**Hand-held vacuum egg lifter, 30 eggs**

**Who and why**
- Hatcheries and egg farms move eggs from square transport trays to honeycomb setter trays. By hand this is slow and cracks shells.
- Farms buy through dealers and repair on site, so staff must be able to replace wearing parts with hand tools.
- 2,000 a year. A mid-priced working tool: cost matters, but less than broken eggs.

**What it must do**
- Lift 30 eggs of 60 g (1.8 kg) at once and hold them through jerks of three times their weight.
- Still hold with ten pockets empty.
- Accept eggs whose tops differ by 8 mm.
- Change between the two tray patterns by hand, without tools, with at most 25 N, and stay as set while carried.
- Release all eggs with the holding hand, blower running, with at most 15 N.

**What it must fit**
- Square tray: five rows of six pockets, 48 mm apart in the row, rows 47 mm apart.
- Honeycomb tray: 48 mm in the row, rows 40.5 mm apart, alternate rows offset 24 mm.
- The farm's blower: 10 to 20 kPa of vacuum through 12 mm tube. The inlet must also accept other G1/2 fittings.

**Limits**
- At most 350 × 270 × 240 mm in either pattern, to fit the wash crate.
- At most 1.3 kg empty.
- At least 30 mm of finger room under the grip, for gloves.

**Conditions**
- Wet use and washing, 5 to 50 °C.
- Egg residue above the eggs must be visible from outside, and those air ways must open for rinsing without tools.
- Withstand a 100 N sideways tug on the supply hose and a 0.9 m drop.

## Design

**What the eggs and the blower ask**

An egg weighs 0.6 N; three times over, that is 1.8 N a cup, 10.8 N a row and 54 N in all. The weakest blower gives 10 kPa. A cup sealing on a 26 mm circle then holds 0.010 × 531 mm² = 5.3 N, so a full tray is easy. The harder cases are leakage through empty pockets, and letting go while the blower still pulls.

**Two patterns from one movement**

The honeycomb needs alternate rows moved back 24 mm and every row gap closed from 47 to 40.5 mm. Two fixed heads, one for each pattern, could not carry eggs from one kind of tray to the other. A slotted cam plate could guide the rows, but needs a different slot for each travel, and slots collect egg.

Links of fixed length do both jobs. If neighbouring rows stay joined by 47 mm links and one row moves back 24 mm, the gap becomes √(47² − 24²) = 40.4 mm. The middle row is fixed, rows 2 and 4 come in by 6.6 mm and rows 1 and 5 by 13.2 mm.

Rows 1, 3 and 5 hang in two long rails at y −112 and 82. Rows 2 and 4 hang in a third, the shift rail, at y 112. That spacing lets all five rows use one tube, with two of them turned end for end. The price is an unused hanger on those two.

**Moving the shift rail without jamming**

A straight slide is the obvious choice. Pulled by the left knob, 84 mm from the rail's middle, it would need 2 × 0.2 × 84 = 34 mm of guided length at a friction of 0.2, plus its travel, and would have to stay clean. Two parallel swing links, 70 mm between centres, need no long guides. They swing 25° and carry the rail 24 mm back and 19 mm sideways; the rows slide in it.

The links are 18 × 3 mm aluminium 5052, laser cut. With 12 N on the more heavily loaded tip, the section through the eye sees 12 × 70 / 13.9 mm³ = 60 MPa, against a yield near 190. They turn on acetal bushes over steel sleeves, so the screws clamp steel and the bushes stay free. The 0.4 mm end play would let a link droop about 2 mm, so the row links help to hold rows 2 and 4 level.

An M8 ball plunger under the right knob drops into a notch at either setting. I estimate 18 N at the knob to free it. The left knob's neck stops the travel in the square pattern, and a screw in each long rail stops row 1 in the honeycomb.

**Rails that are also the slides**

One 17 × 12 mm section in 6063-T6 serves all three rails, about 1.3 km a year, which suits extrusion. Acetal sliders run in its 7 mm slot with 0.2 mm of play on each face. The roof is 2.4 mm thick, only three turns of M4, so a rib makes it 4.5 mm where the holes are tapped.

**Tubes light enough and clear enough**

Stainless tubes of 17 mm with a 1 mm wall would weigh 112 g each, against about 40 g for the plain barrel in polycarbonate. Five would add 0.36 kg and take a head of about 1 kg over the limit. Clear polycarbonate also shows residue and suits the drop better than acrylic. At 10,000 tubes a year, moulding brings cup spigots, link pegs and hangers in one piece. The bore tapers from 13 mm at the ends to 10.3 mm in the middle, so a core can leave each end. Soft plugs pull out for rinsing.

The cups are translucent silicone of 40 Shore A with three folds. I estimate that they close 9 mm under 1.5 N.

**Keeping vacuum with pockets empty**

Each cup draws through a 1 mm hole. Ten open cups make 7.9 mm², less than the 12.6 mm² orifice at the inlet. With hose losses I estimate that a little under half the vacuum remains: about 2.4 N a cup at 10 kPa, against 1.8 N needed. This margin is thin and needs testing.

**Letting go with the blower on**

Shutting off the supply would leave vacuum under the cups, so the valve admits air. A thumb rocker lifts a sponge pad from a 13.4 mm vent in the hollow grip. An egg sealed at the full lip hangs on until 0.6 N / 794 mm² = 0.76 kPa, so the vent must win clearly. The 4 mm orifice between vent and blower limits the flow to about 1.7 l/s at 20 kPa. Through 141 mm² that is 12 m/s, and less than 0.4 kPa remains.

The spring gives 5.7 N shut and about 11 N open, 17 mm from the pivot. The thumb's ridges lie 15 to 25 mm out. In their middle it needs 11.3 × 17 / 20 = 10 N, and at the innermost ridge about 13 N.

**Grip, spine and inlet**

A moulded polycarbonate spine joins the long rails and carries air from two side hoses to the front post. The handle is one moulding, with 38 mm of room under its flutes. The inlet stands on the front post, where the hose stays clear of the moving rows.

A taper fitting screwed into plastic could split it. A brass adapter takes that fitting on the bench, then screws onto the post's moulded parallel thread against a flat seal. Under the 100 N tug, the post just above its foot gussets sees 100 × 100 / 358 mm³ = 28 MPa, under half of polycarbonate's yield of about 60.

**Hoses that follow the rows**

Rows 1, 3 and 5 share one cross line, rows 2 and 4 another. Corrugated silicone hoses fold up by 13.2 mm as the rows close. Two silicone hoses, 6 × 9 mm, feed the lines and bend with the outer ends. Feed hoses, fitting, plunger, knobs, O-rings, dowels, inserts and screws are bought.

**Putting it together and mending it**

Each tube gets its tee, sliders and plugs first. The long rails slide onto row 3 and are dowelled; the other rows and the shift rail follow, then row links, swing links, spine, handle and inlet. The cups go on last. The machine screws that clamp polycarbonate or carry a pivot have dry locking patches, because liquid thread lock would crack the polycarbonate. Cups and plugs change by hand; the middle tube comes out only after the spine and rails.

**Check against the brief**

- 30 eggs, 1.8 kg, three times over: met by calculation for vertical jerks, 5.3 N a cup against 1.8 N at 10 kPa; sideways jerks are to be tested.
- Ten pockets empty: to be tested; estimate 2.4 N a cup.
- 8 mm height spread: to be tested; estimate 9 mm.
- Both patterns: met; rows at 47 and 40.4 mm, offset 24 mm.
- Changeover at 25 N: to be tested; estimate 18 N.
- Staying as set: missed for a level jerk of three times the eggs' weight. The 12 eggs of rows 2 and 4 then push the shift rail with 12 × 1.8 = 21.6 N, and the rows' own mass adds to that, against about 18 N to free the detent. A hard knock can move any detent that a hand can free, so the shift rail needs a latch, lifted by hand before the change; it isn't in the model yet. Carrying is still to be tested.
- Release at 15 N: met by calculation in the middle of the ridges, 10 N; to be tested at the innermost, where 13 N leaves little for friction and the spring's tolerance.
- Size: met; 284 × 238 × 215 mm square, 308 mm long in the honeycomb.
- Mass: about 1 kg by estimate; to be weighed.
- Finger room: met, 38 mm, and 35 mm over the rear screw heads.
- 12 mm tube and G1/2: met; the fitting has a 12 mm push-in socket, and the adapter under it an ISO 228 G1/2 thread for others.
- Visible residue, rinsing without tools: met for the row tubes, which are clear and open at both ends, and for the cups and cross lines. Opaque silicone would hide residue in the cups and hoses, so all of them are translucent. The cups pull off, and each cross line opens at its port cap and its feed hose. Visibility is missed in the opaque parts: the row plugs, port caps, brass stubs and inlet fitting show their insides only once the plug, cap or hose is pulled off, which takes no tools, and the grip cap and the room under the inlet's orifice only once the cap or the adapter is unscrewed, which takes a spanner. The spine's well opens by hand: the feed hoses pull off its two side stubs, and water runs through from one 4.8 mm bore to the other, 18 mm² each. The bores lie 16 − 14.4 = 1.6 mm above the well's floor, so whether the flush clears that too has to be tried. So has the grip, which is rinsed through the vent, held open. The misses stay open: plugs, port caps and stubs must become clear or translucent, and the grip cap clear and shaped to turn by hand. The buyer has yet to say whether the inlet may stay opaque and need a spanner.
- Hose tug: 28 MPa in the post by calculation, without the notch where the gussets end; that, the feet and the spine are to be tested.
- Drop, washing, 5 to 50 °C: to be tested.
- Repair with hand tools: met for cups, plugs and valve; a cemented elbow is replaced with its tee, and a pressed pivot bush with its swing link. Sliders unscrew once their row is off the rails.
- Price: not costed.

One further compromise: the flutes begin 7 mm behind the head's middle, so a hand 85 mm wide on them sits about 50 mm or more behind the eggs' centre in the square pattern, and the wrist must hold the head level.

design.py (build123d, millimetres) builds the pieces and their assembly, and ends with product, the parts list, where each made piece names the folder of its shop programs. Its other words: bodies: what moves as one, the first standing still; joins: how the copies of a body hold; joints: a tree, each at 0 in the pose drawn; holds_by: the pair that keeps a setting, or hand, or load; lifted: off the floor for this move; stops: copies that meet at the end of a range; loops: pins that close a linkage; followers: pushed along until they touch; springs: their two ends; order: each copy with the way it comes from, and how far; show: about six seconds of the product at work; stands: false if it is held, hung or bolted down; mounted: what a wall, door or bench holds; slings: cloth or cord fast to two bodies; in_place: wound, tied or threaded where it sits; carries: the load of its use; yearly: how many are made in a year; spec: the ratings, loads, sizes and flows of such a product; tools: tool points with their payload. Part 1 of 2:

FILE: design.py
"""Hand-held vacuum egg lifter with 30 cups, convertible from a square grid to a honeycomb.

x runs along the rails, y along the row tubes (the inlet is toward -y), z up from the lips of the cups.
Rows 1, 3 and 5 hang in the two long rails, rows 2 and 4 in the shift rail, which swings back on a
parallelogram. Links between the rows then draw all of them toward the fixed middle row.
A ball plunger under the right knob clicks into a notch at either setting.
"""

from math import asin, cos, degrees, radians, sin, sqrt, tan

from build123d import *


DRAFT = 1  # outer faces of mouldings
CORE_DRAFT = 0.55  # long cores

# The grid
CUP_PITCH, CUPS_IN_ROW = 48, 6
ROW_PITCH, ROWS = 47, (1, 2, 3, 4, 5)
STAGGER = CUP_PITCH / 2  # how far rows 2 and 4 move back for the honeycomb
CLOSE_UP = ROW_PITCH - sqrt(ROW_PITCH**2 - STAGGER**2)  # each gap narrows by this in the honeycomb
CUP_Y = [CUP_PITCH * (k - (CUPS_IN_ROW - 1) / 2) for k in range(CUPS_IN_ROW)]
ROW_X = {row: ROW_PITCH * (row - 3) for row in ROWS}

# Cup
CUP_H, LIP_D, LIP_LAND = 43, 33, 0.6
SKIRT_D, SKIRT_H, SKIRT_SEAT_D = 31.5, 7, 26
FOLDS = [(23.5, 10, 31, 13), (22, 15.8, 29.5, 18.5), (20.5, 21.3, 28.5, 24)]  # root: diameter, height; crest: diameter, height
FOLD_WALL = 1.1  # along the radius; in silicone of 40 Shore A the folds close by 9 mm under 1.5 N
NECK_Z, NECK_D, NECK_TOP_D = 29, 14.5, 12.5
NECK_BORE = 7
BUMPS, BUMP_R = 12, 0.8  # keep the shell from sticking

# Row tube
TUBE_Z, TUBE_D, TUBE_L, TUBE_BORE = 53, 17, 278, 13
SPIGOT_D, SPIGOT_BARB_D, SPIGOT_L, SPIGOT_BORE, SPIGOT_COLLAR_D = 7.7, 8.5, 11.5, 4, 10.5
RESTRICTOR_D = 1  # keeps the vacuum when eggs are missing
LINK_Y, PAD_Z = 97, 9.5  # the links pass 1 mm clear of all three rails
PEG_LOW_D, PEG_HIGH_D, PEG_STEP, PEG_CORE_D, PEG_LEAD = 7, 4.8, 2.4, 2.2, 0.4
EAR_X, EAR_D, EAR_TOP, EAR_DROP, EAR_WEB = 12.5, 8.5, 9, 2.5, 2.5
DOWEL_D, DOWEL_H = 4, 1.5  # locates the slider
PORT_Y, PORT_TOP, PORT_BOSS_D = CUP_Y[2], 13, 16
PORT_BORE, PORT_THROAT = 6.5, 8  # in the tee and in the tube
TEE_BOSS_D, TEE_BOSS_TIE = 7.2, 4  # the tee's screws end in these bosses, above the bore
PILOT_D = 2.5  # for ST2.9 screws in polycarbonate
PLUG_HEAD_D, PLUG_HEAD_H, PLUG_D, PLUG_L = 17.5, 3, 13.2, 11
PLUG_BORE, PLUG_RIB_D, PLUG_RIB_Z = 8, 13.7, (-3.5, -7)  # hollow, with two sealing ribs

# Rails: one extruded section
RAIL_W, RAIL_H, RAIL_SLOT = 17, 12, 7
RAIL_WALL, RAIL_LIP, RAIL_ROOF, RAIL_CORNER = 1.8, 1.5, 2.4, 1.5
RAIL_RIB_W, RAIL_TAPPED = 7, 4.5  # a rib under the roof gives the threads their length
TAP_LEAD = 0.3  # countersink of each hole
RAIL_Z = 67
RAIL_TOP = RAIL_Z + RAIL_H
RAIL_L, SHIFT_RAIL_L, SHIFT_RAIL_X = 235, 192, 15.5
FRONT_Y, REAR_Y = -112, 82
SHIFT_Y = -FRONT_Y  # rows 2 and 4 are the same tube, turned end for end

# Slider
SLIDER_Z = TUBE_Z + EAR_TOP
SLIDER_L, SLIDER_W, SLIDER_HEAD_W, SLIDER_HEAD_H = 33, 10, 12.6, 3
SLIDE_PLAY = 0.2  # on each face
SLIDER_LEAD, SLIDER_LEAD_L = 0.7, 4  # the grooves flare at both ends, to find the rail's lips
SLIDER_BODY_H = RAIL_Z - SLIDE_PLAY - SLIDER_Z
SLIDER_HEAD_Z = RAIL_Z + RAIL_LIP + SLIDE_PLAY - SLIDER_Z
SLIDER_H = SLIDER_HEAD_Z + SLIDER_HEAD_H

# A dowel in each long rail pins row 3 below it and locates the spine above it
DATUM_X, DATUM_D, DATUM_L, DATUM_PROUD = 7, 3, 14, 3.5
DATUM_HOLE, DATUM_LEAD, DATUM_BOSS_D = 3.2, 0.6, 6.4

# Screws
M4, M4_CLEAR, BUTTON_D, BUTTON_H, PAN_D, PAN_H = 4, 4.3, 7.6, 2.2, 8, 3.1
ST, ST_CLEAR, ST_HEAD_D = 2.9, 3.2, 5.5
ST_SINK, ST_RIM = 1.7, 0.4  # ISO 7050: height of the countersunk head, and of the rim above its cone
ST_POCKET_D, ST_POCKET_H = 5.7, 0.5  # a pocket over the countersink takes that rim, so that the detent track lies flat on the slider
ST_BELOW = ST_POCKET_H + (ST_POCKET_D - ST_HEAD_D) / 2 - ST_RIM
SLIDER_SCREW_L, TEE_SCREW_L = 16, 8
FOOT_SCREW_L, STOP_SCREW_L, PIVOT_SCREW_L, SPINE_SCREW_L = 8, 12, 14, 25
INSERT_D, INSERT_L = 5, 6  # drawn at the size of its hole; the knurl melts into the wall
STOP_X = round(ROW_X[1] + 2 * CLOSE_UP + SLIDER_L / 2 + M4 / 2 + 0.1, 1)  # row 1 meets this screw in the honeycomb

# O-rings, all squeezed on a face
CORD, GLAND_H, GLAND_W = 1.5, 1.15, 2

# Row link and tie post
LINK_W, LINK_EYE_H, LINK_PLAY = 11, 2.2, 0.15
LINK_Z = PAD_Z + LINK_PLAY
LINK_RIB, LINK_ARCH, LINK_ARCH_END = 1.6, 10, 7
LINK_BOSS_D, LINK_BOSS_H, LINK_GUIDE_D, LINK_GUIDE_H = 8.6, 5.2, 6, 1.5
EYE_PLAY = 0.25
TIE_D, TIE_HOLE, TIE_HEAD_D, TIE_HEAD_H, TIE_CHAMFER = 3, 3.2, 6, 1, 0.2
TIE_NECK_L = 2.5  # a square neck keeps the post from turning
M2, M2_DRILL, TIE_SCREW_L, TIE_THREAD_L, TIE_DRILL_L = 2, 1.6, 5, 6, 7.5
TIE_L = 2 * (LINK_Z + LINK_BOSS_H)  # the screw seats on the post's end, so this length sets the play of the links

# Parallelogram
SWING_L, SWING_W, SWING_T, SWING_HOLE = 70, 18, 3.04, 9
SWING_X = (-96.5, 30.5)
SWING_START = degrees(asin((SHIFT_Y - REAR_Y) / SWING_L))
SWING_END = degrees(asin((SHIFT_Y - REAR_Y + STAGGER) / SWING_L))
SWING_TIP_X = [x + SWING_L * cos(radians(SWING_START)) for x in SWING_X]
SLEEVE_D, SLEEVE_BORE, SLEEVE_L, SLEEVE_CHAMFER = 6, 4.2, 9, 0.2  # the screw clamps this steel sleeve alone
SLEEVE_SEAT_D, SLEEVE_SINK = 6.1, 0.6  # it stands in a counterbore of the rail
PIVOT_PLAY = 0.4  # end play of the bush on the sleeve
BUSH_Z, BUSH_H = RAIL_TOP + PIVOT_PLAY / 2, SLEEVE_L - SLEEVE_SINK - PIVOT_PLAY
BUSH_D, BUSH_FLANGE_H = 18, 3.2
BUSH_BORE, BUSH_LEAD, BUSH_GRIP = 6.25, 0.4, 0.1  # the stem is pressed through the link and into the washer
BUSH_STEM_H = BUSH_H - BUSH_FLANGE_H
WASHER_D, WASHER_T = 16, 1.6
SWING_Z = BUSH_Z + BUSH_STEM_H - SWING_T
KNOB_D, KNOB_Z, KNOB_NECK_D = 25, 16, 12
# the neck of the left knob meets the left swing link in the square grid
KNOB_X = (round(SWING_TIP_X[0] - (SWING_W + KNOB_NECK_D) / 2 / sin(radians(SWING_START)) - 0.1, 1), ROW_X[4])
M8, M8_PITCH, KNOB_THREAD_L, KNOB_STUD_L = 8, 1.25, 14, 16

# Detent: the right knob's stud is a ball plunger, and runs in a track on the slider of row 4
TRACK_W, TRACK_T, TRACK_PEG_L = 10, 2.4, 3
TRACK_TRAVEL = SWING_L * (cos(radians(SWING_START)) - cos(radians(SWING_END))) - CLOSE_UP
GROOVE_R, GROOVE_H, NOTCH_DROP = 2.8, 0.15, 0.9  # the ball drops this far into a notch of 90 degrees
BALL_D, BALL_STROKE, PLUNGER_GAP = 4.5, 1.5, 0.1
TRACK_Z = SLIDER_Z + SLIDER_H
PLUNGER_Z = TRACK_Z + TRACK_T + PLUNGER_GAP
BALL_OUT = PLUNGER_GAP + GROOVE_H + NOTCH_DROP

# Cross lines
TEE_Z = TUBE_Z + PORT_TOP
TEE_D, TEE_H, TEE_AXIS = 14, 11.5, 5.5
TEE_SCREW_Y, TEE_EAR_D, TEE_EAR_H = 12, 9, 2
TEE_SPIGOT_D, TEE_SPIGOT_L = 9, 2.8
TEE_REACH, TEE_PORT_D, TEE_BARB_D, TEE_PORT_BORE = 16, 9.5, 10.1, 7.1
LINE_Z = TEE_Z + TEE_AXIS
CUFF_X, CUFF_D, CUFF_L, CUFF_BORE = 7.5, 14.5, 9, 8.5
CONNECTOR_L = 2 * (ROW_PITCH - CUFF_X)
WAVES, WAVE_CREST_D, WAVE_ROOT_D = 12, 15.4, 9
WAVE_WALL = 1.5  # along the radius; in silicone of 40 Shore A the folds bear 0.4 bar of vacuum
CAP_D, CAP_L, CAP_BORE, CAP_FLOOR = 12.4, 10.5, 9.2, 1.6
ELBOW_ARM, ELBOW_LEG_D, ELBOW_LEG_L, ELBOW_RISE = 5.5, 7, 7, 15
HOSE_D, HOSE_BORE = 9, 6
TAIL_D, TAIL_BARB_D, TAIL_BORE, TAIL_L = 6.8, 7.3, 4.8, 12  # tail for hose of 6 mm bore
STUB_ROOT_D, STUB_ROOT_L, STUB_COLLAR_H = 7.5, 7, 1

# Spine
SPINE_Z, SPINE_W, SPINE_H, SPINE_WALL, SPINE_R = 98, 39, 6.5, 2.5, 5
SPINE_FRONT, SPINE_REAR, SPINE_TAIL_Y, SPINE_TAIL_W = FRONT_Y - SPINE_R, 121, 104, 26
SPINE_PARTING = -1.2
SPINE_SCREW_X, SPINE_BOSS_D, SPINE_RIB = (-14.5, 0, 14.5), 9.2, 1.8
POST_Y, REAR_FOOT_Y = -71, 99
FOOT_SCREW_X, DRIVER_WAY = 15, 5  # hexagon socket screws on lobes of the feet, where a straight driver passes flange and grip
INSERT_BOSS_D = 10.6
WELL_D, WELL_BORE, WELL_H = 22, 17, 18.5
FEED_DROP, FEED_X, FEED_BOSS_D = 12, 18, 11.6

# Handle, from the foot of its front post
G_HALF, G_HALF_PITCH, G_HALF_FLANK = 20.955, 1.814, 27.5  # ISO 228 G1/2
POST_D, FOOT_D, FOOT_H, FOOT_LOBE_D, WEB = 16, 33, 3, 9.2, 2.6
FOOT_SPIGOT_L, FOOT_SPIGOT_BORE, POST_LOW_BORE, POST_BORE, POST_STEP_Z = 4, 12.6, 9.4, 11.7, 30
FLANGE_Z, FLANGE_D, FLANGE_H, FLANGE_R = 62.5, 25, 3.5, 2
INLET_L, INLET_CHAMFER, INLET_RELIEF_D, INLET_RELIEF_R = 12, 1.2, 18.6, 1  # the thread is moulded on the post, and ends in a round relief
INLET_MAJOR_D, INLET_PITCH_D = 20.8, 19.65  # the middle of ISO 228 G1/2 B: the clearance to the adapter comes off the post
INLET_RELIEF_L = INLET_RELIEF_R + 0.2  # the thread's groove runs out here, below the adapter's first turn
GRIP_Z, GRIP_D, GRIP_NOSE = 52, 23, 7
FLUTE_Y, FLUTES, FLUTE_D, FLUTE_ROOT_D, FLUTE_R, FLUTE_BEVEL = 78, 8, 28, 26, 5.5, 0.8
RING_Y, RING_D, GRIP_END = 181, 30, 196
GRIP_BORE, FLUTE_BORE = 18.8, 22.3
CAP_THREAD, CAP_PITCH, CAP_THREAD_L, CAP_RUN_OUT = 24, 1.5, 11, 2.4  # M24 x 1.5, cut after moulding
GRIP_TAP_L = CAP_THREAD_L + 1.5 * CAP_PITCH
GRIP_DRILL_L = GRIP_TAP_L + 2 * CAP_PITCH
GRIP_CAP_D, GRIP_CAP_FLANGE, GRIP_CAP_AF, GRIP_CAP_HEX_H, GRIP_CAP_WALL = 29, 2.2, 21, 7.5, 2.2
GUSSET_H, THROAT_R, NOSE_BLEND, VENT_BLEND = 16, 9, 3, 1.5
SIDE_GUSSET_Y, SIDE_GUSSET_T, SIDE_GUSSET_H = 5.6, 2, 12
BACK_Y, BACK_W, REAR_FOOT_FRONT, REAR_KNEE_Z = SPINE_REAR - POST_Y, 14, 164, 22
VENT_Y, VENT_D, VENT_BORE, VENT_CHAMFER = 26, 16, 13.4, 0.3
PIVOT_Y, PIVOT_Z, LUG_R, LUG_GAP, LUG_T = 45, 70, 4.5, 8.4, 3
PIVOT_HOLE = 4.8
PIN_D, PIN_HEAD_D, PIN_HEAD_H = PIVOT_HOLE - 0.2, 7, 1.2
PIN_L = LUG_GAP + 2 * LUG_T + 0.2
M3, M3_DRILL, PIN_SCREW_L, PIN_THREAD_L = 3, 2.5, 6, 7.5
PIN_CHAMFER, PIN_KEY, PIN_SOCKET_L = 0.3, 2.5, 3  # a key in the head holds the pin while its screw is driven

# Release valve
ROCKER_TRAVEL = 14
ROCKER_Z, ROCKER_T, ROCKER_W, ROCKER_NOSE, ROCKER_TAIL = 5.75, 2.6, 16, 27, 30
ROCKER_RIB, ROCKER_RIB_H, ROCKER_RIB_GAUGE, ROCKER_EAR = 1.8, 4, 11, 2.5
PAD_L, PAD_T = 22, 2
PAD_SQUEEZE = 0.7  # the play of the pivot takes 0.2 of it
VENT_TOP = PIVOT_Z + ROCKER_Z - PAD_T + PAD_SQUEEZE
SPRING_ARM, SPRING_D, SPRING_WIRE, SPRING_COILS, SPRING_FREE = 17, 8, 0.7, 4, 16
SPRING_SEAT_Z, SPRING_SEAT_D, SPRING_PEG_D, ROCKER_PEG_H = 64, 10, 5.4, 4
SPRING_L = PIVOT_Z + ROCKER_Z - SPRING_SEAT_Z
# the two spring pegs meet at full travel
STOP_PEG_TOP = PIVOT_Z + (ROCKER_Z - ROCKER_PEG_H) * cos(radians(ROCKER_TRAVEL)) - (SPRING_ARM + SPRING_PEG_D / 2) * sin(radians(ROCKER_TRAVEL))

# Inlet
SEAL_BORE, SEAL_T = 21, 1.5
ADAPTER_Z = SPINE_Z + FLANGE_Z + FLANGE_H + SEAL_T
ADAPTER_AF, ADAPTER_L, ADAPTER_LEAD, HEX_LAND = 27, 27, 0.4, 0.2
SOCKET_L, SOCKET_RELIEF_D, SOCKET_RELIEF_L = 12.5, 21.4, 3  # the same at both ends
ORIFICE_D = 4  # passes 1.7 l/s at 0.2 bar, so that the open vent leaves under 4 mbar on the cups
FITTING_AF, FITTING_HEX_H, FITTING_H, FITTING_THREAD_L, FITTING_TURN = 21, 10, 15.5, 13, 30
TAPE_H, SUPPLY_D = 2, 12  # push-in socket for 12 mm tube
FITTING_Z = ADAPTER_Z + ADAPTER_L + TAPE_H

UP = (Align.CENTER, Align.CENTER, Align.MIN)
DOWN = (Align.CENTER, Align.CENTER, Align.MAX)


def lean(length, angle=DRAFT):
    """What a drafted face gains over its length."""
    return length * tan(radians(angle))


def outline(points, plane=Plane.XZ, rounded=(), radius=0.5):
    """A closed sketch through the points, with the corners at the points in rounded filleted."""
    with BuildSketch(plane) as sketch:
        with BuildLine():
            Polyline(*points, close=True)
        make_face()
        if rounded:
            fillet([v for v in sketch.vertices() if any(abs(v.X - a) + abs(v.Y - b) < 1e-4 for a, b in rounded)], radius)
    return sketch.sketch


def discs(diameter, places, plane=Plane.XY, z=0):
    """A sketch of equal circles."""
    with BuildSketch(plane.offset(z)) as sketch:
        with Locations(*places):
            Circle(diameter / 2)
    return sketch.sketch


def barbs(start, length=TAIL_L, root=TAIL_D, crest=TAIL_BARB_D):
    """Radius and position along a hose tail with two barbs, from its shoulder to its tip."""
    step = length / 3
    return [(root / 2, start), (root / 2, start + step - 0.4), (crest / 2, start + step), (root / 2, start + 2 * step - 0.4), (crest / 2, start + 2 * step), (root / 2 - 0.1, start + length)]


# ---------------------------------------------------------------- rows


CUP_ZIGZAG = [p for root_d, root_z, crest_d, crest_z in FOLDS for p in ((root_d / 2, root_z), (crest_d / 2, crest_z))]


def cup_room():
    """The inside of the cup, with a dimple for each bump."""
    folds = [(r - FOLD_WALL, z) for r, z in CUP_ZIGZAG]
    seat = (SKIRT_SEAT_D / 2, SKIRT_H)
    with BuildPart() as room:
        revolve(outline([(0, 0), (LIP_D / 2 - LIP_LAND, 0), seat, *folds, (NECK_BORE / 2, NECK_Z - 1), (NECK_BORE / 2, CUP_H), (0, CUP_H)], rounded=folds, radius=0.6), Axis.Z)
        with Locations((0, 0, (seat[1] + folds[0][1]) / 2)), PolarLocations((seat[0] + folds[0][0]) / 2, BUMPS, 180 / BUMPS):
            Sphere(BUMP_R, rotation=(0, 45, 0), mode=Mode.SUBTRACT)
    return room.part


def make_cup():
    outside = [(SKIRT_D / 2, SKIRT_H), *CUP_ZIGZAG, (NECK_D / 2, NECK_Z), (NECK_TOP_D / 2, CUP_H)]
    with BuildPart() as cup:
        revolve(outline([(0, 0), (LIP_D / 2, 0), *outside, (0, CUP_H)], rounded=outside, radius=0.6), Axis.Z)
        add(cup_room(), mode=Mode.SUBTRACT)
    return cup.part


def tube_bore():
    """The bore is drawn to both ends."""
    half = TUBE_L / 2
    with BuildPart() as bore:
        revolve(outline([(0, -half), (TUBE_BORE / 2, -half), (TUBE_BORE / 2 - lean(half, CORE_DRAFT), 0), (TUBE_BORE / 2, half), (0, half)], Plane.XY), Axis.Y)
    return bore.part


def make_row_tube():
    cups, pegs = [(0, y) for y in CUP_Y], [(0, -LINK_Y), (0, LINK_Y)]
    ears = [(x, y) for x in (-EAR_X, EAR_X) for y in (FRONT_Y, REAR_Y)]
    tee_screws = [(0, PORT_Y - TEE_SCREW_Y), (0, PORT_Y + TEE_SCREW_Y)]
    collar = TUBE_Z - CUP_H
    with BuildPart() as tube:
        Cylinder(TUBE_D / 2, TUBE_L, rotation=(90, 0, 0))
        # barbed spigots for the cups
        extrude(discs(SPIGOT_COLLAR_D, cups), -collar, taper=DRAFT)
        with BuildPart(mode=Mode.PRIVATE) as spigot:
            revolve(outline([(r, -z) for r, z in [(0, collar), *barbs(collar, SPIGOT_L, SPIGOT_D, SPIGOT_BARB_D), (0, collar + SPIGOT_L)]]), Axis.Z)
        with Locations(*cups):
            add(spigot.part)
        # stepped pegs for the links, above and below
        for way in (1, -1):
            extrude(discs(LINK_W, pegs), way * PAD_Z, taper=DRAFT)
            for diameter, foot in ((PEG_LOW_D, PAD_Z), (PEG_HIGH_D, PAD_Z + PEG_STEP)):
                extrude(discs(diameter, pegs, z=way * foot), way * (PEG_STEP - PEG_LEAD))
                extrude(discs(diameter, pegs, z=way * (foot + PEG_STEP - PEG_LEAD)), way * PEG_LEAD, taper=45)
            extrude(discs(PEG_CORE_D, pegs, z=way * (PAD_Z + 2 * PEG_STEP)), -way * (2 * PEG_STEP + 1), taper=DRAFT, mode=Mode.SUBTRACT)
        # hangers: two ears on a web, and a dowel
        extrude(discs(EAR_D, ears), EAR_TOP, taper=DRAFT)
        extrude(discs(EAR_D, ears), -EAR_DROP, taper=30)
        with BuildSketch():
            with Locations((0, FRONT_Y), (0, REAR_Y)):
                Rectangle(2 * EAR_X, EAR_WEB + 2 * lean(EAR_TOP))
        extrude(amount=EAR_TOP, taper=DRAFT)
        extrude(discs(DOWEL_D, [(0, FRONT_Y), (0, REAR_Y)], z=TUBE_D / 2 - 1), EAR_TOP + DOWEL_H - TUBE_D / 2 + 1)
        extrude(discs(PILOT_D, ears, z=EAR_TOP), SLIDER_H - SLIDER_SCREW_L - 1.5, taper=CORE_DRAFT, mode=Mode.SUBTRACT)
        # seat of the tee, with its O-ring gland
        extrude(discs(PORT_BOSS_D, [(0, PORT_Y)]), PORT_TOP, taper=DRAFT)
        extrude(discs(TEE_BOSS_D, tee_screws), PORT_TOP, taper=DRAFT)
        with BuildSketch():
            with Locations((0, PORT_Y)):
                Rectangle(TEE_BOSS_TIE, 2 * TEE_SCREW_Y)
        extrude(amount=PORT_TOP, taper=DRAFT)
        extrude(discs(PILOT_D, tee_screws, z=PORT_TOP), TEE_EAR_H - TEE_SCREW_L - 0.6, taper=CORE_DRAFT, mode=Mode.SUBTRACT)
        for diameter, depth in ((TEE_SPIGOT_D + 2 * GLAND_W, GLAND_H), (TEE_SPIGOT_D + 0.2, TEE_SPIGOT_L + 0.3)):
            extrude(discs(diameter, [(0, PORT_Y)], z=PORT_TOP), -depth, mode=Mode.SUBTRACT)
        extrude(discs(PORT_THROAT, [(0, PORT_Y)], z=PORT_TOP), -PORT_TOP, taper=DRAFT, mode=Mode.SUBTRACT)
        # the bore, and the way to each cup
        add(tube_bore(), mode=Mode.SUBTRACT)
        extrude(discs(SPIGOT_BORE, cups, z=-collar - SPIGOT_L), collar + SPIGOT_L - TUBE_D / 2 + 0.5, taper=DRAFT, mode=Mode.SUBTRACT)
        extrude(discs(RESTRICTOR_D, cups), -collar, mode=Mode.SUBTRACT)
    return tube.part


def make_row_plug():
    rim = (PLUG_HEAD_D / 2, PLUG_HEAD_H - 0.8)
    ribs = [point for z in PLUG_RIB_Z for point in ((PLUG_D / 2 - lean(-z, CORE_DRAFT), z + 0.6), (PLUG_RIB_D / 2, z), (PLUG_D / 2 - lean(2 - z, CORE_DRAFT), z - 1))]
    section = [(0, PLUG_HEAD_H), (PLUG_BORE / 2, PLUG_HEAD_H - 0.1), rim, (PLUG_HEAD_D / 2, 0), (PLUG_D / 2, 0), *ribs, (PLUG_D / 2 - lean(PLUG_L, CORE_DRAFT), 1.5 - PLUG_L),
               (PLUG_D / 2 - 0.8, -PLUG_L), (PLUG_BORE / 2, -PLUG_L), (PLUG_BORE / 2 - lean(PLUG_L), 0), (0, 0)]
    with BuildPart() as plug:
        revolve(outline(section, rounded=[rim], radius=1.5), Axis.Z)
    return plug.part


DATUM_HOLES = [(-DATUM_X, 0), (DATUM_X, 0)]


def make_slider():
    screws, end = [(-EAR_X, 0), (EAR_X, 0)], SLIDER_L / 2
    with BuildPart() as slider:
        with BuildSketch(Plane.XY.offset(SLIDER_BODY_H)):
            SlotOverall(SLIDER_L, SLIDER_W)
        extrude(amount=-SLIDER_BODY_H, taper=DRAFT)
        with BuildSketch(Plane.XY.offset(SLIDER_HEAD_Z)):
            RectangleRounded(SLIDER_L, SLIDER_HEAD_W, 4)
        extrude(amount=SLIDER_HEAD_H, taper=DRAFT)
        for way in (1, -1):
            flare = [(end - SLIDER_LEAD_L, SLIDER_BODY_H), (end, SLIDER_BODY_H - SLIDER_LEAD), (end, SLIDER_HEAD_Z + SLIDER_LEAD), (end - SLIDER_LEAD_L, SLIDER_HEAD_Z)]
            extrude(outline([(way * x, z) for x, z in flare]), SLIDER_HEAD_W, both=True, mode=Mode.SUBTRACT)
        with BuildSketch(Plane.XY.offset(SLIDER_BODY_H - SLIDER_LEAD)):
            SlotOverall(SLIDER_L - 0.6, RAIL_SLOT - 2 * SLIDE_PLAY)
        extrude(amount=SLIDER_HEAD_Z - SLIDER_BODY_H + 2 * SLIDER_LEAD)
        # the middle hole takes the tube's dowel; those beside it take the rail's dowel on row 3, and the detent track on row 4
        extrude(discs(DOWEL_D + 0.2, [(0, 0)]), SLIDER_H, taper=-CORE_DRAFT, mode=Mode.SUBTRACT)
        extrude(discs(DATUM_HOLE, DATUM_HOLES, z=SLIDER_H), -SLIDER_H, taper=CORE_DRAFT, mode=Mode.SUBTRACT)
        extrude(discs(DATUM_HOLE + 2 * DATUM_LEAD, DATUM_HOLES, z=SLIDER_H), -DATUM_LEAD - 0.1, taper=45, mode=Mode.SUBTRACT)
        extrude(discs(ST_CLEAR, screws), SLIDER_H, taper=-CORE_DRAFT, mode=Mode.SUBTRACT)
        extrude(discs(ST_POCKET_D, screws, z=SLIDER_H - ST_POCKET_H), ST_POCKET_H, taper=-2 * DRAFT, mode=Mode.SUBTRACT)
        extrude(discs(ST_POCKET_D, screws, z=SLIDER_H - ST_POCKET_H), (ST - ST_POCKET_D) / 2, taper=45, mode=Mode.SUBTRACT)
    return slider.part


def make_detent_track():
    """The middle notch holds the square grid, an outer one the honeycomb; it fits either way round"""
    bed, deep = TRACK_T - GROOVE_H, NOTCH_DROP + 0.2
    mouth = NOTCH_DROP + BALL_D / 2 * (sqrt(2) - 1)
    notch = [(-mouth, bed), (deep - mouth, bed - deep), (mouth - deep, bed - deep), (mouth, bed)]
    path = [(-SLIDER_L / 2 - 1, bed), *[(at + x, z) for at in (-TRACK_TRAVEL, 0, TRACK_TRAVEL) for x, z in notch], (SLIDER_L / 2 + 1, bed)]
    with BuildPart() as track:
        with BuildSketch():
            RectangleRounded(SLIDER_L, TRACK_W, 3)
        extrude(amount=TRACK_T, taper=2 * DRAFT)
        extrude(discs(DATUM_D, DATUM_HOLES), -TRACK_PEG_L, taper=CORE_DRAFT)
        loft([discs(2 * GROOVE_R, [(0, z + GROOVE_R)], Plane.YZ, x) for x, z in path], ruled=True, mode=Mode.SUBTRACT)
    return track.part


def make_row_link():
    """The wide eye lies on the tube, the narrow eye one step higher, over the wide eye of the next link."""
    middle, span = ROW_PITCH / 2, ROW_PITCH - 2 * LINK_ARCH_END
    top = PEG_STEP + LINK_EYE_H
    with BuildPart() as link:
        with BuildSketch(Plane.XY):
            with Locations((middle, 0)):
                SlotCenterToCenter(ROW_PITCH, LINK_W)
        extrude(amount=top)
        with BuildSketch(Plane.XY.offset(LINK_EYE_H)):
            with Locations((LINK_ARCH_END, 0)):
                Rectangle(2 * LINK_W, 2 * LINK_W, align=(Align.MAX, Align.CENTER))
        extrude(amount=top, mode=Mode.SUBTRACT)
        with BuildSketch():
            with Locations((ROW_PITCH - LINK_ARCH_END, 0)):
                Rectangle(2 * LINK_W, 2 * LINK_W, align=(Align.MIN, Align.CENTER))
        extrude(amount=PEG_STEP, mode=Mode.SUBTRACT)
        # a channel between two arched ribs
        with BuildPart(mode=Mode.PRIVATE) as arch:
            with BuildSketch(Plane.XZ):
                with BuildLine():
                    ThreePointArc((LINK_ARCH_END, top), (middle, LINK_ARCH), (LINK_ARCH_END + span, top))
                    Line((LINK_ARCH_END + span, top), (LINK_ARCH_END, top))
                make_face()
            extrude(amount=LINK_W, both=True)
            side = LINK_W / 2
            extrude(outline([(-side, top), (side, top), (side - lean(LINK_ARCH), top + LINK_ARCH), (lean(LINK_ARCH) - side, top + LINK_ARCH)], Plane.YZ), ROW_PITCH, both=True, mode=Mode.INTERSECT)
        add(arch.part)
        with BuildSketch(Plane.XY.offset(PEG_STEP)):
            with Locations((middle, 0)):
                RectangleRounded(span - 4.5, LINK_W - 2 * LINK_RIB, 1)
        extrude(amount=LINK_ARCH, taper=-DRAFT, mode=Mode.SUBTRACT)
        # bosses for the tie post, with a square pocket for its neck
        tie = [(middle, 0)]
        extrude(discs(LINK_BOSS_D, tie, z=PEG_STEP), LINK_BOSS_H - PEG_STEP)
        extrude(discs(LINK_GUIDE_D, tie), -LINK_GUIDE_H, taper=2 * DRAFT)
        for diameter, x in ((PEG_LOW_D + EYE_PLAY, 0), (PEG_HIGH_D + EYE_PLAY, ROW_PITCH)):
            extrude(discs(diameter, [(x, 0)]), LINK_ARCH, mode=Mode.SUBTRACT)
        extrude(discs(TIE_HOLE, tie, z=PEG_STEP), -PEG_STEP - LINK_GUIDE_H, mode=Mode.SUBTRACT)
        extrude(discs(TIE_HOLE + 2 * PEG_LEAD, tie, z=-LINK_GUIDE_H), PEG_LEAD, taper=45, mode=Mode.SUBTRACT)
        with BuildSketch(Plane.XY.offset(PEG_STEP)):
            with Locations(*tie):
                RectangleRounded(TIE_HOLE + 0.1, TIE_HOLE + 0.1, 0.3)
        extrude(amount=LINK_ARCH, mode=Mode.SUBTRACT)
    return link.part


TIE_HEAD = [(0, TIE_HEAD_H), (TIE_HEAD_D / 2 - 0.3, TIE_HEAD_H), (TIE_HEAD_D / 2, TIE_HEAD_H - 0.3), (TIE_HEAD_D / 2, 0)]
TIE_TIP = [(TIE_D / 2, TIE_CHAMFER - TIE_L), (TIE_D / 2 - TIE_CHAMFER, -TIE_L)]


def make_tie_post():
    """z = 0 is under the flat head; the far end is tapped M2."""
    drill, tapped, drilled = M2_DRILL / 2, TIE_THREAD_L - TIE_L, TIE_DRILL_L - TIE_L
    hole = [(M2 / 2, -TIE_L), (M2 / 2, tapped), (drill, tapped), (drill, drilled), (0, drilled + drill / tan(radians(59)))]
    with BuildPart() as post:
        revolve(outline([*TIE_HEAD, (TIE_D / 2, 0), *TIE_TIP, *hole]), Axis.Z)
        Box(TIE_D, TIE_D, TIE_NECK_L, align=DOWN)
    return post.part


# ---------------------------------------------------------------- rails and parallelogram

RAIL_HALF = [(RAIL_RIB_W / 2, RAIL_H - RAIL_TAPPED), (RAIL_RIB_W / 2 + RAIL_TAPPED - RAIL_ROOF, RAIL_H - RAIL_ROOF), (RAIL_W / 2 - RAIL_WALL, RAIL_H - RAIL_ROOF),
             (RAIL_W / 2 - RAIL_WALL, RAIL_LIP), (RAIL_SLOT / 2, RAIL_LIP), (RAIL_SLOT / 2, 0), (RAIL_W / 2, 0), (RAIL_W / 2, RAIL_H)]
# place, diameter and kind of each hole in the roof
FRONT_HOLES = [(x, M4, "tapped") for x in (*SPINE_SCREW_X, STOP_X)] + [(DATUM_X, DATUM_D, "reamed")]
REAR_HOLES = FRONT_HOLES + [(x, M4, "pivot") for x in SWING_X]
SHIFT_HOLES = [(x - SHIFT_RAIL_X, M4, "pivot") for x in SWING_TIP_X] + [(x - SHIFT_RAIL_X, M8, "tapped") for x in KNOB_X]


def rail_section():
    with BuildSketch(Plane.YZ) as section:
        with BuildLine():
            Polyline(*RAIL_HALF, *[(-y, z) for y, z in reversed(RAIL_HALF)], close=True)
        make_face()
        corners = list(section.vertices())
        lower = [v for v in corners if abs(v.X) > RAIL_W / 2 - 0.1 and v.Y < 0.1]
        fillet(lower, RAIL_CORNER)
        fillet([v for v in section.vertices() if any(v.distance_to(c) < 1e-4 for c in corners)], 0.5)
    return section.sketch


def rail(length, holes):
    with BuildPart() as bar:
        extrude(rail_section(), length / 2, both=True)
        for x, diameter, kind in holes:
            with Locations((x, 0, RAIL_H)):
                if kind == "pivot":
                    CounterBoreHole(diameter / 2, SLEEVE_SEAT_D / 2, SLEEVE_SINK, RAIL_TAPPED + 1)
                else:
                    CounterSinkHole(diameter / 2, diameter / 2 + TAP_LEAD, RAIL_TAPPED + 1, 90)
    return bar.part


def make_front_rail():
    return rail(RAIL_L, FRONT_HOLES)


def make_rear_rail():
    return rail(RAIL_L, REAR_HOLES)


def make_shift_rail():
    return rail(SHIFT_RAIL_L, SHIFT_HOLES)


def make_swing_link():
    with BuildPart() as link:
        with BuildSketch():
            with Locations((SWING_L / 2, 0)):
                SlotCenterToCenter(SWING_L, SWING_W)
            with Locations((0, 0), (SWING_L, 0)):
                Circle(SWING_HOLE / 2, mode=Mode.SUBTRACT)
        extrude(amount=SWING_T)
    return link.part


def make_pivot_bush():
    """It turns with the link on the steel sleeve; z = 0 is the end of its stem."""
    bore, stem = BUSH_BORE / 2, (SWING_HOLE + BUSH_GRIP) / 2
    edge = (BUSH_D / 2 - lean(BUSH_FLANGE_H), BUSH_H)
    section = [(bore, BUSH_LEAD), (bore + BUSH_LEAD, 0), (stem - BUSH_LEAD, 0), (stem, BUSH_LEAD), (stem, BUSH_STEM_H), (BUSH_D / 2, BUSH_STEM_H), edge, (bore, BUSH_H)]
    with BuildPart() as bush:
        revolve(outline(section, rounded=[edge], radius=0.6), Axis.Z)
    return bush.part


def make_thrust_washer():
    """Pressed on the bush until it is flush with the stem's end."""
    with BuildPart() as washer:
        extrude(discs(WASHER_D, [(0, 0)]), WASHER_T, taper=2 * DRAFT)
        Hole(SWING_HOLE / 2)
    return washer.part


def make_pivot_sleeve():
    with BuildPart() as sleeve:
        Cylinder(SLEEVE_D / 2, SLEEVE_L, align=UP)
        chamfer(sleeve.edges().filter_by(GeomType.CIRCLE), SLEEVE_CHAMFER)
        Hole(SLEEVE_BORE / 2)
    return sleeve.part


# ---------------------------------------------------------------- cross lines


def tee_bore():
    """The cross bore; each mouth is the socket for an elbow."""
    half = [(TEE_REACH - ELBOW_LEG_L, TEE_PORT_BORE / 2), (TEE_REACH, TEE_PORT_BORE / 2 + lean(ELBOW_LEG_L, CORE_DRAFT)), (TEE_REACH, 0)]
    waist = (0, TEE_PORT_BORE / 2 - lean(TEE_REACH - ELBOW_LEG_L))
    with BuildPart() as bore:
        revolve(outline([waist, *half, *[(-x, r) for x, r in reversed(half)]], Plane.XY.offset(TEE_AXIS)), Axis((0, 0, TEE_AXIS), (1, 0, 0)))
    return bore.part


def make_tee():
    screws = [(0, -TEE_SCREW_Y), (0, TEE_SCREW_Y)]
    port = [(TEE_REACH - 4.4, TEE_PORT_D / 2), (TEE_REACH - 4, TEE_BARB_D / 2), (TEE_REACH, TEE_PORT_D / 2 - 0.1), (TEE_REACH, 0)]
    with BuildPart() as tee:
        shoulder = TEE_D / 2 - lean(TEE_H, CORE_DRAFT)
        revolve(outline([(0, -TEE_SPIGOT_L), (TEE_SPIGOT_D / 2 - 0.3, -TEE_SPIGOT_L), (TEE_SPIGOT_D / 2, 0.4 - TEE_SPIGOT_L), (TEE_SPIGOT_D / 2, 0), (TEE_D / 2, 0),
                         (shoulder, TEE_H - 0.5), (shoulder - 0.5, TEE_H), (0, TEE_H)]), Axis.Z)
        with BuildSketch():
            SlotCenterToCenter(2 * TEE_SCREW_Y, TEE_EAR_D, rotation=90)
        extrude(amount=TEE_EAR_H)
        revolve(outline(port + [(-x, r) for x, r in reversed(port)], Plane.XY.offset(TEE_AXIS)), Axis((0, 0, TEE_AXIS), (1, 0, 0)))
        add(tee_bore(), mode=Mode.SUBTRACT)
        extrude(discs(PORT_BORE, [(0, 0)], z=-TEE_SPIGOT_L), TEE_SPIGOT_L + TEE_AXIS, taper=2 * DRAFT, mode=Mode.SUBTRACT)
        extrude(discs(TEE_D - 4, [(0, 0)], z=TEE_H), -0.8, mode=Mode.SUBTRACT)
        extrude(discs(ST_CLEAR, screws), TEE_EAR_H, mode=Mode.SUBTRACT)
    return tee.part


def elbow_bores():
    leg_end, tip = -ELBOW_ARM - ELBOW_LEG_L, ELBOW_ARM + TAIL_L
    with BuildPart() as plain:
        extrude(discs(TAIL_BORE + 0.2, [(0, 0)], Plane.YZ, leg_end), TAIL_BORE / 2 + 0.2 - leg_end, taper=CORE_DRAFT)
    with BuildPart() as barbed:
        extrude(discs(TAIL_BORE, [(0, 0)], Plane.XZ, -tip), tip, taper=CORE_DRAFT)
    return plain.part, barbed.part


def make_elbow():
    """The plain leg, toward -x, is cemented in a tee; the barbed leg, toward +y, takes the hose."""
    body, leg_end, tip = TEE_PORT_D / 2, -ELBOW_ARM - ELBOW_LEG_L, ELBOW_ARM + TAIL_L
    corner = (body, body)
    with BuildPart() as elbow:
        revolve(outline([(body, 0), corner, (-ELBOW_ARM, body), (-ELBOW_ARM, ELBOW_LEG_D / 2), (leg_end + 0.3, ELBOW_LEG_D / 2), (leg_end, ELBOW_LEG_D / 2 - 0.2), (leg_end, 0)], Plane.XY, [corner], 2), Axis.X)
        revolve(outline([(0, 0), (body - 0.6, 0), (body - 0.6, ELBOW_ARM), *barbs(ELBOW_ARM), (0, tip)], Plane.XY), Axis.Y)
        for bore in elbow_bores():
            add(bore, mode=Mode.SUBTRACT)
    return elbow.part


def make_port_cap():
    depth = CAP_L - CAP_FLOOR
    edge = (CAP_D / 2 - lean(CAP_L, CORE_DRAFT), CAP_L)
    with BuildPart() as cap:
        revolve(outline([(CAP_BORE / 2 + 0.4, 0), (CAP_D / 2, 0), edge, (0, CAP_L), (0, depth), (CAP_BORE / 2 - lean(depth, CORE_DRAFT), depth), (CAP_BORE / 2, 0.6)], rounded=[edge], radius=0.4), Axis.Z)
    return cap.part


WAVE_STEP = (CONNECTOR_L - 2 * CUFF_L) / (2 * WAVES)
WAVE_ZIGZAG = [((WAVE_CREST_D if k % 2 else WAVE_ROOT_D) / 2, CUFF_L + k * WAVE_STEP) for k in range(2 * WAVES + 1)]


def with_cuffs(cuff, waves):
    return cuff + waves + [(r, CONNECTOR_L - z) for r, z in reversed(cuff)]


def connector_room():
    waves = [(r - WAVE_WALL, z) for r, z in WAVE_ZIGZAG[1:-1]]
    with BuildPart() as room:
        revolve(outline(with_cuffs([(0, 0), (CUFF_BORE / 2 + lean(CUFF_L, 2 * DRAFT), 0), (CUFF_BORE / 2, CUFF_L + 0.6)], waves), rounded=waves, radius=0.5), Axis.Z)
    return room.part


def make_connector():
    """Corrugated hose between two tees, drawn at its free length; it folds up in the honeycomb."""
    section = with_cuffs([(0, 0), (CUFF_D / 2, 0), (CUFF_D / 2, CUFF_L - 1.5), (CUFF_BORE / 2 + WAVE_WALL, CUFF_L + 0.4)], WAVE_ZIGZAG[1:-1])
    with BuildPart() as hose:
        revolve(outline(section, rounded=section[2:-2], radius=0.6), Axis.Z)
        add(connector_room(), mode=Mode.SUBTRACT)
    return hose.part


STUB_OUTSIDE = [(STUB_ROOT_D / 2 - 0.3, -STUB_ROOT_L), (STUB_ROOT_D / 2, 0.3 - STUB_ROOT_L), (STUB_ROOT_D / 2, 0), (HOSE_D / 2, 0), (HOSE_D / 2, STUB_COLLAR_H), *barbs(STUB_COLLAR_H)]


def make_hose_stub():
    with BuildPart() as stub:
        revolve(outline([(TAIL_BORE / 2, -STUB_ROOT_L), *STUB_OUTSIDE, (TAIL_BORE / 2, STUB_COLLAR_H + TAIL_L)]), Axis.Z)
    return stub.part


ELBOW_AT = {-1: (ROW_X[1] - TEE_REACH - ELBOW_ARM, PORT_Y, LINE_Z), 1: (ROW_X[4] + TEE_REACH + ELBOW_ARM, -PORT_Y, LINE_Z)}
ELBOW_WAY = Vector(0, -cos(radians(ELBOW_RISE)), sin(radians(ELBOW_RISE)))
HOSE_ROUTE = {-1: [(-70, -73, 85), (-101, -65, 82)], 1: [(72, -70, 86), (89, -53, 86), (85, -26, 84.5)]}


def feed_hose(side):
    """Silicone hose from a stub of the spine to an elbow, as it lies."""
    out = Vector(side, 0, 0)
    start = Vector(side * (FEED_X + STUB_COLLAR_H), POST_Y, SPINE_Z - FEED_DROP)
    end = Vector(ELBOW_AT[side]) + ELBOW_WAY * ELBOW_ARM
    with BuildPart() as hose:
        with BuildLine() as path:
            Line(start, start + out * TAIL_L)
            Spline(start + out * TAIL_L, *HOSE_ROUTE[side], end + ELBOW_WAY * TAIL_L, tangents=[out, -ELBOW_WAY])
            Line(end + ELBOW_WAY * TAIL_L, end)
        with BuildSketch(Plane(start, z_dir=out)):
            Circle(HOSE_D / 2)
            Circle(HOSE_BORE / 2, mode=Mode.SUBTRACT)
        sweep(path=path.wire())
    return hose.part


def make_left_feed_hose():
    return feed_hose(-1)


def make_right_feed_hose():
    return feed_hose(1)


# ---------------------------------------------------------------- spine and handle


def spine_plan(z, inset=0):
    """Outline of the spine, which narrows behind the rear foot's screws."""
    half = [(SPINE_W / 2 - inset, SPINE_FRONT + inset), (SPINE_W / 2 - inset, SPINE_TAIL_Y - inset / 5), (SPINE_TAIL_W / 2 - 0.7 * inset, SPINE_REAR - inset)]
    corners = half + [(-x, y) for x, y in reversed(half)]
    return outline(corners, Plane.XY.offset(z), corners, SPINE_R - inset)


def spine_well():
    with BuildPart() as well:
        extrude(discs(WELL_BORE + 0.3, [(0, POST_Y)]), SPINE_WALL - WELL_H, taper=CORE_DRAFT)
    return well.part


def spine_feed(side):
    """The seat of a hose stub, and the way from it into the well."""
    mouth = [(POST_Y, -FEED_DROP)]
    with BuildPart() as feed:
        extrude(discs(STUB_ROOT_D + 0.25, mouth, Plane.YZ, side * FEED_X), -side * (STUB_ROOT_L + 0.3), taper=CORE_DRAFT)
        extrude(discs(HOSE_BORE, mouth, Plane.YZ, side * FEED_X), -side * (FEED_X - 2), taper=DRAFT)
    return feed.part


def make_spine():
    """An inverted channel; z = 0 is its top face."""
    legs = [(x, y) for x in SPINE_SCREW_X for y in (FRONT_Y, REAR_Y)]
    inserts = [(x, y) for y in (POST_Y, REAR_FOOT_Y) for x in (-FOOT_SCREW_X, FOOT_SCREW_X)]
    dowels = [(DATUM_X, y) for y in (FRONT_Y, REAR_Y)]
    under, height, well = Plane.XY.offset(-SPINE_WALL), SPINE_Z - RAIL_TOP, [(0, POST_Y)]
    with BuildPart() as spine:
        extrude(spine_plan(SPINE_PARTING), -SPINE_H - SPINE_PARTING, taper=DRAFT)
        extrude(spine_plan(SPINE_PARTING), -SPINE_PARTING, taper=30)
        extrude(spine_plan(-SPINE_H, SPINE_WALL - lean(SPINE_H)), SPINE_H - SPINE_WALL, taper=DRAFT, mode=Mode.SUBTRACT)
        # three legs on each rail, with ribs between them and across the rail
        extrude(discs(SPINE_BOSS_D, legs, under), SPINE_WALL - height, taper=CORE_DRAFT)
        ribs = [((0, y), 2 * SPINE_SCREW_X[-1], SPINE_RIB) for y in (FRONT_Y, REAR_Y)]
        ribs += [((x, REAR_Y), SPINE_RIB, RAIL_W - 1) for x in SPINE_SCREW_X] + [((x, FRONT_Y + RAIL_W / 4), SPINE_RIB, RAIL_W / 2 - 1) for x in SPINE_SCREW_X]
        for place, width, depth in ribs:
            with BuildSketch(under):
                with Locations(place):
                    Rectangle(width, depth)
            extrude(amount=SPINE_WALL - height, taper=CORE_DRAFT)
        # the well under the front post, with a boss to each side for the hose stubs
        extrude(discs(WELL_D, well, under), SPINE_WALL - WELL_H, taper=DRAFT)
        with BuildSketch(Plane.YZ):
            with Locations((POST_Y, -FEED_DROP)):
                Circle(FEED_BOSS_D / 2)
                Trapezoid(FEED_BOSS_D + 2 * lean(FEED_DROP - SPINE_WALL), FEED_DROP - SPINE_WALL, 90 - DRAFT, rotation=180, align=(Align.CENTER, Align.MAX))
        extrude(amount=FEED_X, both=True)
        # bosses for the inserts and for the rails' dowels
        extrude(discs(INSERT_BOSS_D, inserts, z=SPINE_PARTING), -SPINE_PARTING, taper=30)
        extrude(discs(INSERT_BOSS_D, inserts[:2], z=SPINE_PARTING), -SPINE_H - SPINE_PARTING, taper=DRAFT)
        extrude(discs(INSERT_BOSS_D, inserts[2:], z=SPINE_PARTING), -SPINE_WALL - INSERT_L - SPINE_PARTING, taper=DRAFT)
        extrude(discs(DATUM_BOSS_D, dowels, under), SPINE_WALL - height, taper=CORE_DRAFT)
        # holes; those of the legs are narrowest under the screws' heads
        extrude(discs(M4_CLEAR, legs), -height, taper=-CORE_DRAFT, mode=Mode.SUBTRACT)
        extrude(discs(DATUM_HOLE + 0.1, dowels, z=-height), height - SPINE_WALL, taper=CORE_DRAFT, mode=Mode.SUBTRACT)
        extrude(discs(DATUM_HOLE + 0.1 + DATUM_LEAD, dowels, z=-height), DATUM_LEAD, taper=30, mode=Mode.SUBTRACT)
        extrude(discs(INSERT_D + 0.04, inserts), -INSERT_L - 1, taper=CORE_DRAFT, mode=Mode.SUBTRACT)
        extrude(discs(WELL_BORE + 2 * GLAND_W, well), -GLAND_H, mode=Mode.SUBTRACT)
        for room in (spine_well(), spine_feed(1), spine_feed(-1)):
            add(room, mode=Mode.SUBTRACT)
    return spine.part


def handle_post_room():
    """Half section of the air way through the front post."""
    top = FLANGE_Z + FLANGE_H + INLET_L
    return [(0, -FOOT_SPIGOT_L), (FOOT_SPIGOT_BORE / 2, -FOOT_SPIGOT_L), (FOOT_SPIGOT_BORE / 2 - lean(FOOT_SPIGOT_L), 0), (POST_LOW_BORE / 2, FOOT_H), (POST_LOW_BORE / 2 - lean(POST_STEP_Z - FOOT_H, CORE_DRAFT), POST_STEP_Z),
            (POST_BORE / 2 - lean(top - POST_STEP_Z, CORE_DRAFT), POST_STEP_Z), (POST_BORE / 2, top), (0, top)]


def handle_grip_room():
    """The room in the grip as it is moulded; it is open to the post."""
    nose = GRIP_BORE / 2 - lean(FLUTE_Y + 2 - GRIP_NOSE, CORE_DRAFT)
    ledge, floor, mouth, gland = GRIP_END - CAP_RUN_OUT, GRIP_END - GLAND_H, CAP_THREAD / 2 + 0.15, CAP_THREAD / 2 + GLAND_W
    with BuildPart() as room:
        with BuildSketch(Plane.XY.offset(GRIP_Z)):
            with BuildLine():
                RadiusArc((0, GRIP_NOSE - nose), (nose, GRIP_NOSE), -nose)
                Polyline((nose, GRIP_NOSE), (GRIP_BORE / 2, FLUTE_Y + 2), (FLUTE_BORE / 2 - lean(ledge - FLUTE_Y - 5, CORE_DRAFT), FLUTE_Y + 5), (FLUTE_BORE / 2, ledge), (mouth, ledge),
                         (mouth, floor), (gland, floor), (gland, GRIP_END), (0, GRIP_END), (0, GRIP_NOSE - nose))
            make_face()
        revolve(axis=Axis((0, 0, GRIP_Z), (0, 1, 0)))
    return room.part


def handle_vent_room():
    with BuildPart() as room:
        extrude(discs(VENT_BORE, [(0, VENT_Y)], z=VENT_TOP), GRIP_Z - VENT_TOP, taper=CORE_DRAFT)
    return room.part


def inlet_groove():
    """One turn of the groove of the G1/2 thread, from z = 0."""
    root, out = INLET_RELIEF_D / 2 + 0.05, INLET_MAJOR_D / 2 + 0.1
    floor = G_HALF_PITCH / 4 - lean(INLET_PITCH_D / 2 - root, G_HALF_FLANK)
    mouth = floor + lean(out - root, G_HALF_FLANK)
    with BuildPart() as groove:
        with BuildLine() as path:
            Helix(G_HALF_PITCH, G_HALF_PITCH, root)
        sweep(outline([(root, -floor), (out, -mouth), (out, mouth), (root, floor)]), path.wire(), is_frenet=True)
    return groove.part

def make_handle(tapped=True):
    """Front post, grip and rear post in one moulding; the origin is under the middle of the front foot."""
    top, belly = FLANGE_Z + FLANGE_H, GRIP_Z - GRIP_D / 2
    rear_screw_y, spring = REAR_FOOT_Y - POST_Y, [(0, PIVOT_Y + SPRING_ARM)]
    screws = [(x, y) for x in (-FOOT_SCREW_X, FOOT_SCREW_X) for y in (0, rear_screw_y)]
    foot_edge, groove = FOOT_H - 0.25, inlet_groove()
    with BuildPart() as handle:
        # grip with its round nose and end ring, blended into the front post and the vent
        with BuildSketch(Plane.XY.offset(GRIP_Z)):
            with BuildLine():
                RadiusArc((0, GRIP_NOSE - GRIP_D / 2), (GRIP_D / 2, GRIP_NOSE), -GRIP_D / 2)
                Polyline((GRIP_D / 2, GRIP_NOSE), (GRIP_D / 2, RING_Y + 0.3), (RING_D / 2 - 0.8, RING_Y + 0.5), (RING_D / 2, RING_Y + 1.5), (RING_D / 2, GRIP_END), (0, GRIP_END), (0, GRIP_NOSE - GRIP_D / 2))
            make_face()
        revolve(axis=Axis((0, 0, GRIP_Z), (0, 1, 0)))
        Cylinder(POST_D / 2, top + INLET_L / 2, rotation=(0, 0, -90), align=UP)
        fillet(handle.edges(Select.NEW), NOSE_BLEND)
        extrude(discs(VENT_D, [(0, VENT_Y)], z=GRIP_Z), VENT_TOP - GRIP_Z - VENT_CHAMFER)
        fillet(handle.edges(Select.NEW), VENT_BLEND)
        # front post: spigot, foot, flange and the G1/2 thread
        corner, relief = (POST_D / 2, FLANGE_Z), (INLET_RELIEF_D / 2, top)
        post = [(0, -FOOT_SPIGOT_L), (WELL_BORE / 2 - 0.3, -FOOT_SPIGOT_L), (WELL_BORE / 2, 0.5 - FOOT_SPIGOT_L), (WELL_BORE / 2, 0), (FOOT_D / 2, 0), (FOOT_D / 2, foot_edge), (POST_D / 2, FOOT_H - 0.05), (0, FOOT_H - 0.05)]
        revolve(outline(post), Axis.Z)
        revolve(outline([(0, FLANGE_Z - 2 * FLANGE_R), (POST_D / 2, FLANGE_Z - 2 * FLANGE_R), corner, (FLANGE_D / 2, FLANGE_Z + 0.4), (FLANGE_D / 2, top), (0, top)], rounded=[corner], radius=FLANGE_R), Axis.Z)
        run_out = (INLET_MAJOR_D - INLET_RELIEF_D) / 2
        revolve(outline([(0, top - 1), (FLANGE_D / 2 - 1, top - 1), (FLANGE_D / 2 - 1, top), relief, (INLET_RELIEF_D / 2, top + INLET_RELIEF_L), (INLET_MAJOR_D / 2, top + INLET_RELIEF_L + run_out),
                         (INLET_MAJOR_D / 2, top + INLET_L - INLET_CHAMFER), (INLET_MAJOR_D / 2 - INLET_CHAMFER, top + INLET_L), (0, top + INLET_L)], rounded=[relief], radius=INLET_RELIEF_R), Axis.Z)
        for turn in range(round((INLET_L - INLET_RELIEF_L) / G_HALF_PITCH)):
            add(Pos(0, 0, top + INLET_RELIEF_L + turn * G_HALF_PITCH) * Rot(0, 0, 45) * groove, mode=Mode.SUBTRACT)
        # gussets fore and aft, and a pair beside each screw
        extrude(outline([(0.5 - FOOT_D / 2, 1), (FOOT_D / 2 - 0.5, 1), (FOOT_D / 2 - 0.5, FOOT_H), (POST_D / 2 - 1, GUSSET_H), (1 - POST_D / 2, GUSSET_H), (0.5 - FOOT_D / 2, FOOT_H)], Plane.YZ), WEB / 2, both=True)
        with BuildPart(mode=Mode.PRIVATE) as gussets:
            toe, half = FOOT_D / 2 - 2, SIDE_GUSSET_T / 2
            with BuildSketch():
                with GridLocations(0, 2 * SIDE_GUSSET_Y, 1, 2):
                    Polygon((0, half + lean(toe)), (-toe, half), (-toe, -half), (0, -half - lean(toe)), (toe, -half), (toe, half), align=None)
            extrude(amount=SIDE_GUSSET_H)
            extrude(outline([(-toe, 1), (toe, 1), (toe, FOOT_H), (POST_D / 4, SIDE_GUSSET_H), (-POST_D / 4, SIDE_GUSSET_H), (-toe, FOOT_H)]), FOOT_D, both=True, mode=Mode.INTERSECT)
        add(gussets.part)
        # the fluted length, relieved where the driver passes
        with BuildSketch(Plane.XZ.offset(-FLUTE_Y)) as flutes:
            with Locations((0, GRIP_Z)):
                Circle(FLUTE_ROOT_D / 2)
                with PolarLocations(FLUTE_D / 2 - FLUTE_R, FLUTES):
                    Circle(FLUTE_R)
        extrude(amount=FLUTE_Y - RING_Y - 2)
        extrude(flutes.sketch, FLUTE_BEVEL, taper=45)
        extrude(discs(DRIVER_WAY, screws[1::2], z=belly), GRIP_D, mode=Mode.SUBTRACT)
        with BuildSketch(Plane.YZ):
            with Locations((POST_D / 2 + THROAT_R - 0.3, belly - THROAT_R + 0.3)):
                with Locations((-1, 1)):
                    Rectangle(THROAT_R + 1, THROAT_R + 1, align=(Align.MAX, Align.MIN))
                Circle(THROAT_R, mode=Mode.SUBTRACT)
        extrude(amount=WEB / 2, both=True)
        # rear post: web, back plate and foot
        neck = GRIP_Z - FLUTE_ROOT_D / 2
        extrude(outline([(REAR_FOOT_FRONT + 1, 1), (REAR_FOOT_FRONT + 1, FOOT_H), (RING_Y + 1, REAR_KNEE_Z), (RING_Y + 1, neck - 5), (RING_Y - 3, neck), (BACK_Y - 1, neck), (BACK_Y - 1, 1)], Plane.YZ), WEB / 2, both=True)
        with BuildSketch(Plane.XY.offset(1)):
            with Locations((0, BACK_Y - WEB / 2 - 0.3)):
                Polygon((0, WEB / 2), (-BACK_W / 2, WEB / 2 - lean(BACK_W / 2)), (-BACK_W / 2, lean(BACK_W / 2) - WEB / 2), (0, -WEB / 2), (BACK_W / 2, lean(BACK_W / 2) - WEB / 2), (BACK_W / 2, WEB / 2 - lean(BACK_W / 2)), align=None)
        extrude(amount=neck)
        with BuildPart(mode=Mode.PRIVATE) as rear_foot:
            right = [(FOOT_D / 2, REAR_FOOT_FRONT + 0.4), (FOOT_D / 2, SPINE_TAIL_Y - POST_Y), (SPINE_TAIL_W / 2 - 2, BACK_Y - 0.3)]
            left = [(-x, y) for x, y in reversed(right)]
            extrude(outline([(0, REAR_FOOT_FRONT), *right, (0, BACK_Y), *left], Plane.XY, right + left, 3), FOOT_H)
            extrude(outline([(-FOOT_D, -1), (FOOT_D, -1), (FOOT_D, 2 * foot_edge - FOOT_H), (0, FOOT_H), (-FOOT_D, 2 * foot_edge - FOOT_H)]), BACK_Y + 1, both=True, mode=Mode.INTERSECT)
        add(rear_foot.part)
        with BuildPart(mode=Mode.PRIVATE) as lobes:
            ridge, eaves = FOOT_H + lean(FOOT_SCREW_X, CORE_DRAFT), FOOT_H - lean(FOOT_D - FOOT_SCREW_X, CORE_DRAFT)
            extrude(discs(FOOT_LOBE_D, screws), ridge)
            extrude(outline([(-FOOT_D, -1), (FOOT_D, -1), (FOOT_D, eaves), (0, ridge), (-FOOT_D, eaves)]), BACK_Y, both=True, mode=Mode.INTERSECT)
        add(lobes.part)
        extrude(discs(M4_CLEAR, screws), FOOT_H, mode=Mode.SUBTRACT)
        # valve: the vent's seat, lugs, spring seat and stop peg
        extrude(discs(VENT_D, [(0, VENT_Y)], z=VENT_TOP - VENT_CHAMFER), VENT_CHAMFER, taper=45)
        with BuildSketch(Plane.YZ):
            with Locations((PIVOT_Y, PIVOT_Z)):
                Circle(LUG_R)
                Trapezoid(2 * LUG_R + 2 * lean(PIVOT_Z - GRIP_Z, 2), PIVOT_Z - GRIP_Z, 88, align=(Align.CENTER, Align.MAX))
        extrude(amount=LUG_GAP / 2 + LUG_T, both=True)
        with Locations((0, PIVOT_Y, SPRING_SEAT_Z)):
            Box(LUG_GAP, 3 * LUG_R, FLANGE_Z, align=UP, mode=Mode.SUBTRACT)
        extrude(discs(PIVOT_HOLE, [(PIVOT_Y, PIVOT_Z)], Plane.YZ), GRIP_D, both=True, mode=Mode.SUBTRACT)
        extrude(discs(SPRING_SEAT_D, spring, z=GRIP_Z), SPRING_SEAT_Z - GRIP_Z)
        extrude(discs(SPRING_PEG_D + 0.4, spring, z=SPRING_SEAT_Z), STOP_PEG_TOP - SPRING_SEAT_Z)
        extrude(discs(PEG_CORE_D, spring, z=STOP_PEG_TOP), SPRING_SEAT_Z - STOP_PEG_TOP, mode=Mode.SUBTRACT)
        # air ways
        revolve(outline(handle_post_room()), Axis.Z, mode=Mode.SUBTRACT)
        add(handle_grip_room(), mode=Mode.SUBTRACT)
        add(handle_vent_room(), mode=Mode.SUBTRACT)
        if tapped:
            for diameter, depth in ((CAP_THREAD - CAP_PITCH, GRIP_DRILL_L), (CAP_THREAD, GRIP_TAP_L)):
                extrude(discs(diameter, [(0, GRIP_Z)], Plane.XZ, -GRIP_END), depth, mode=Mode.SUBTRACT)
    return handle.part
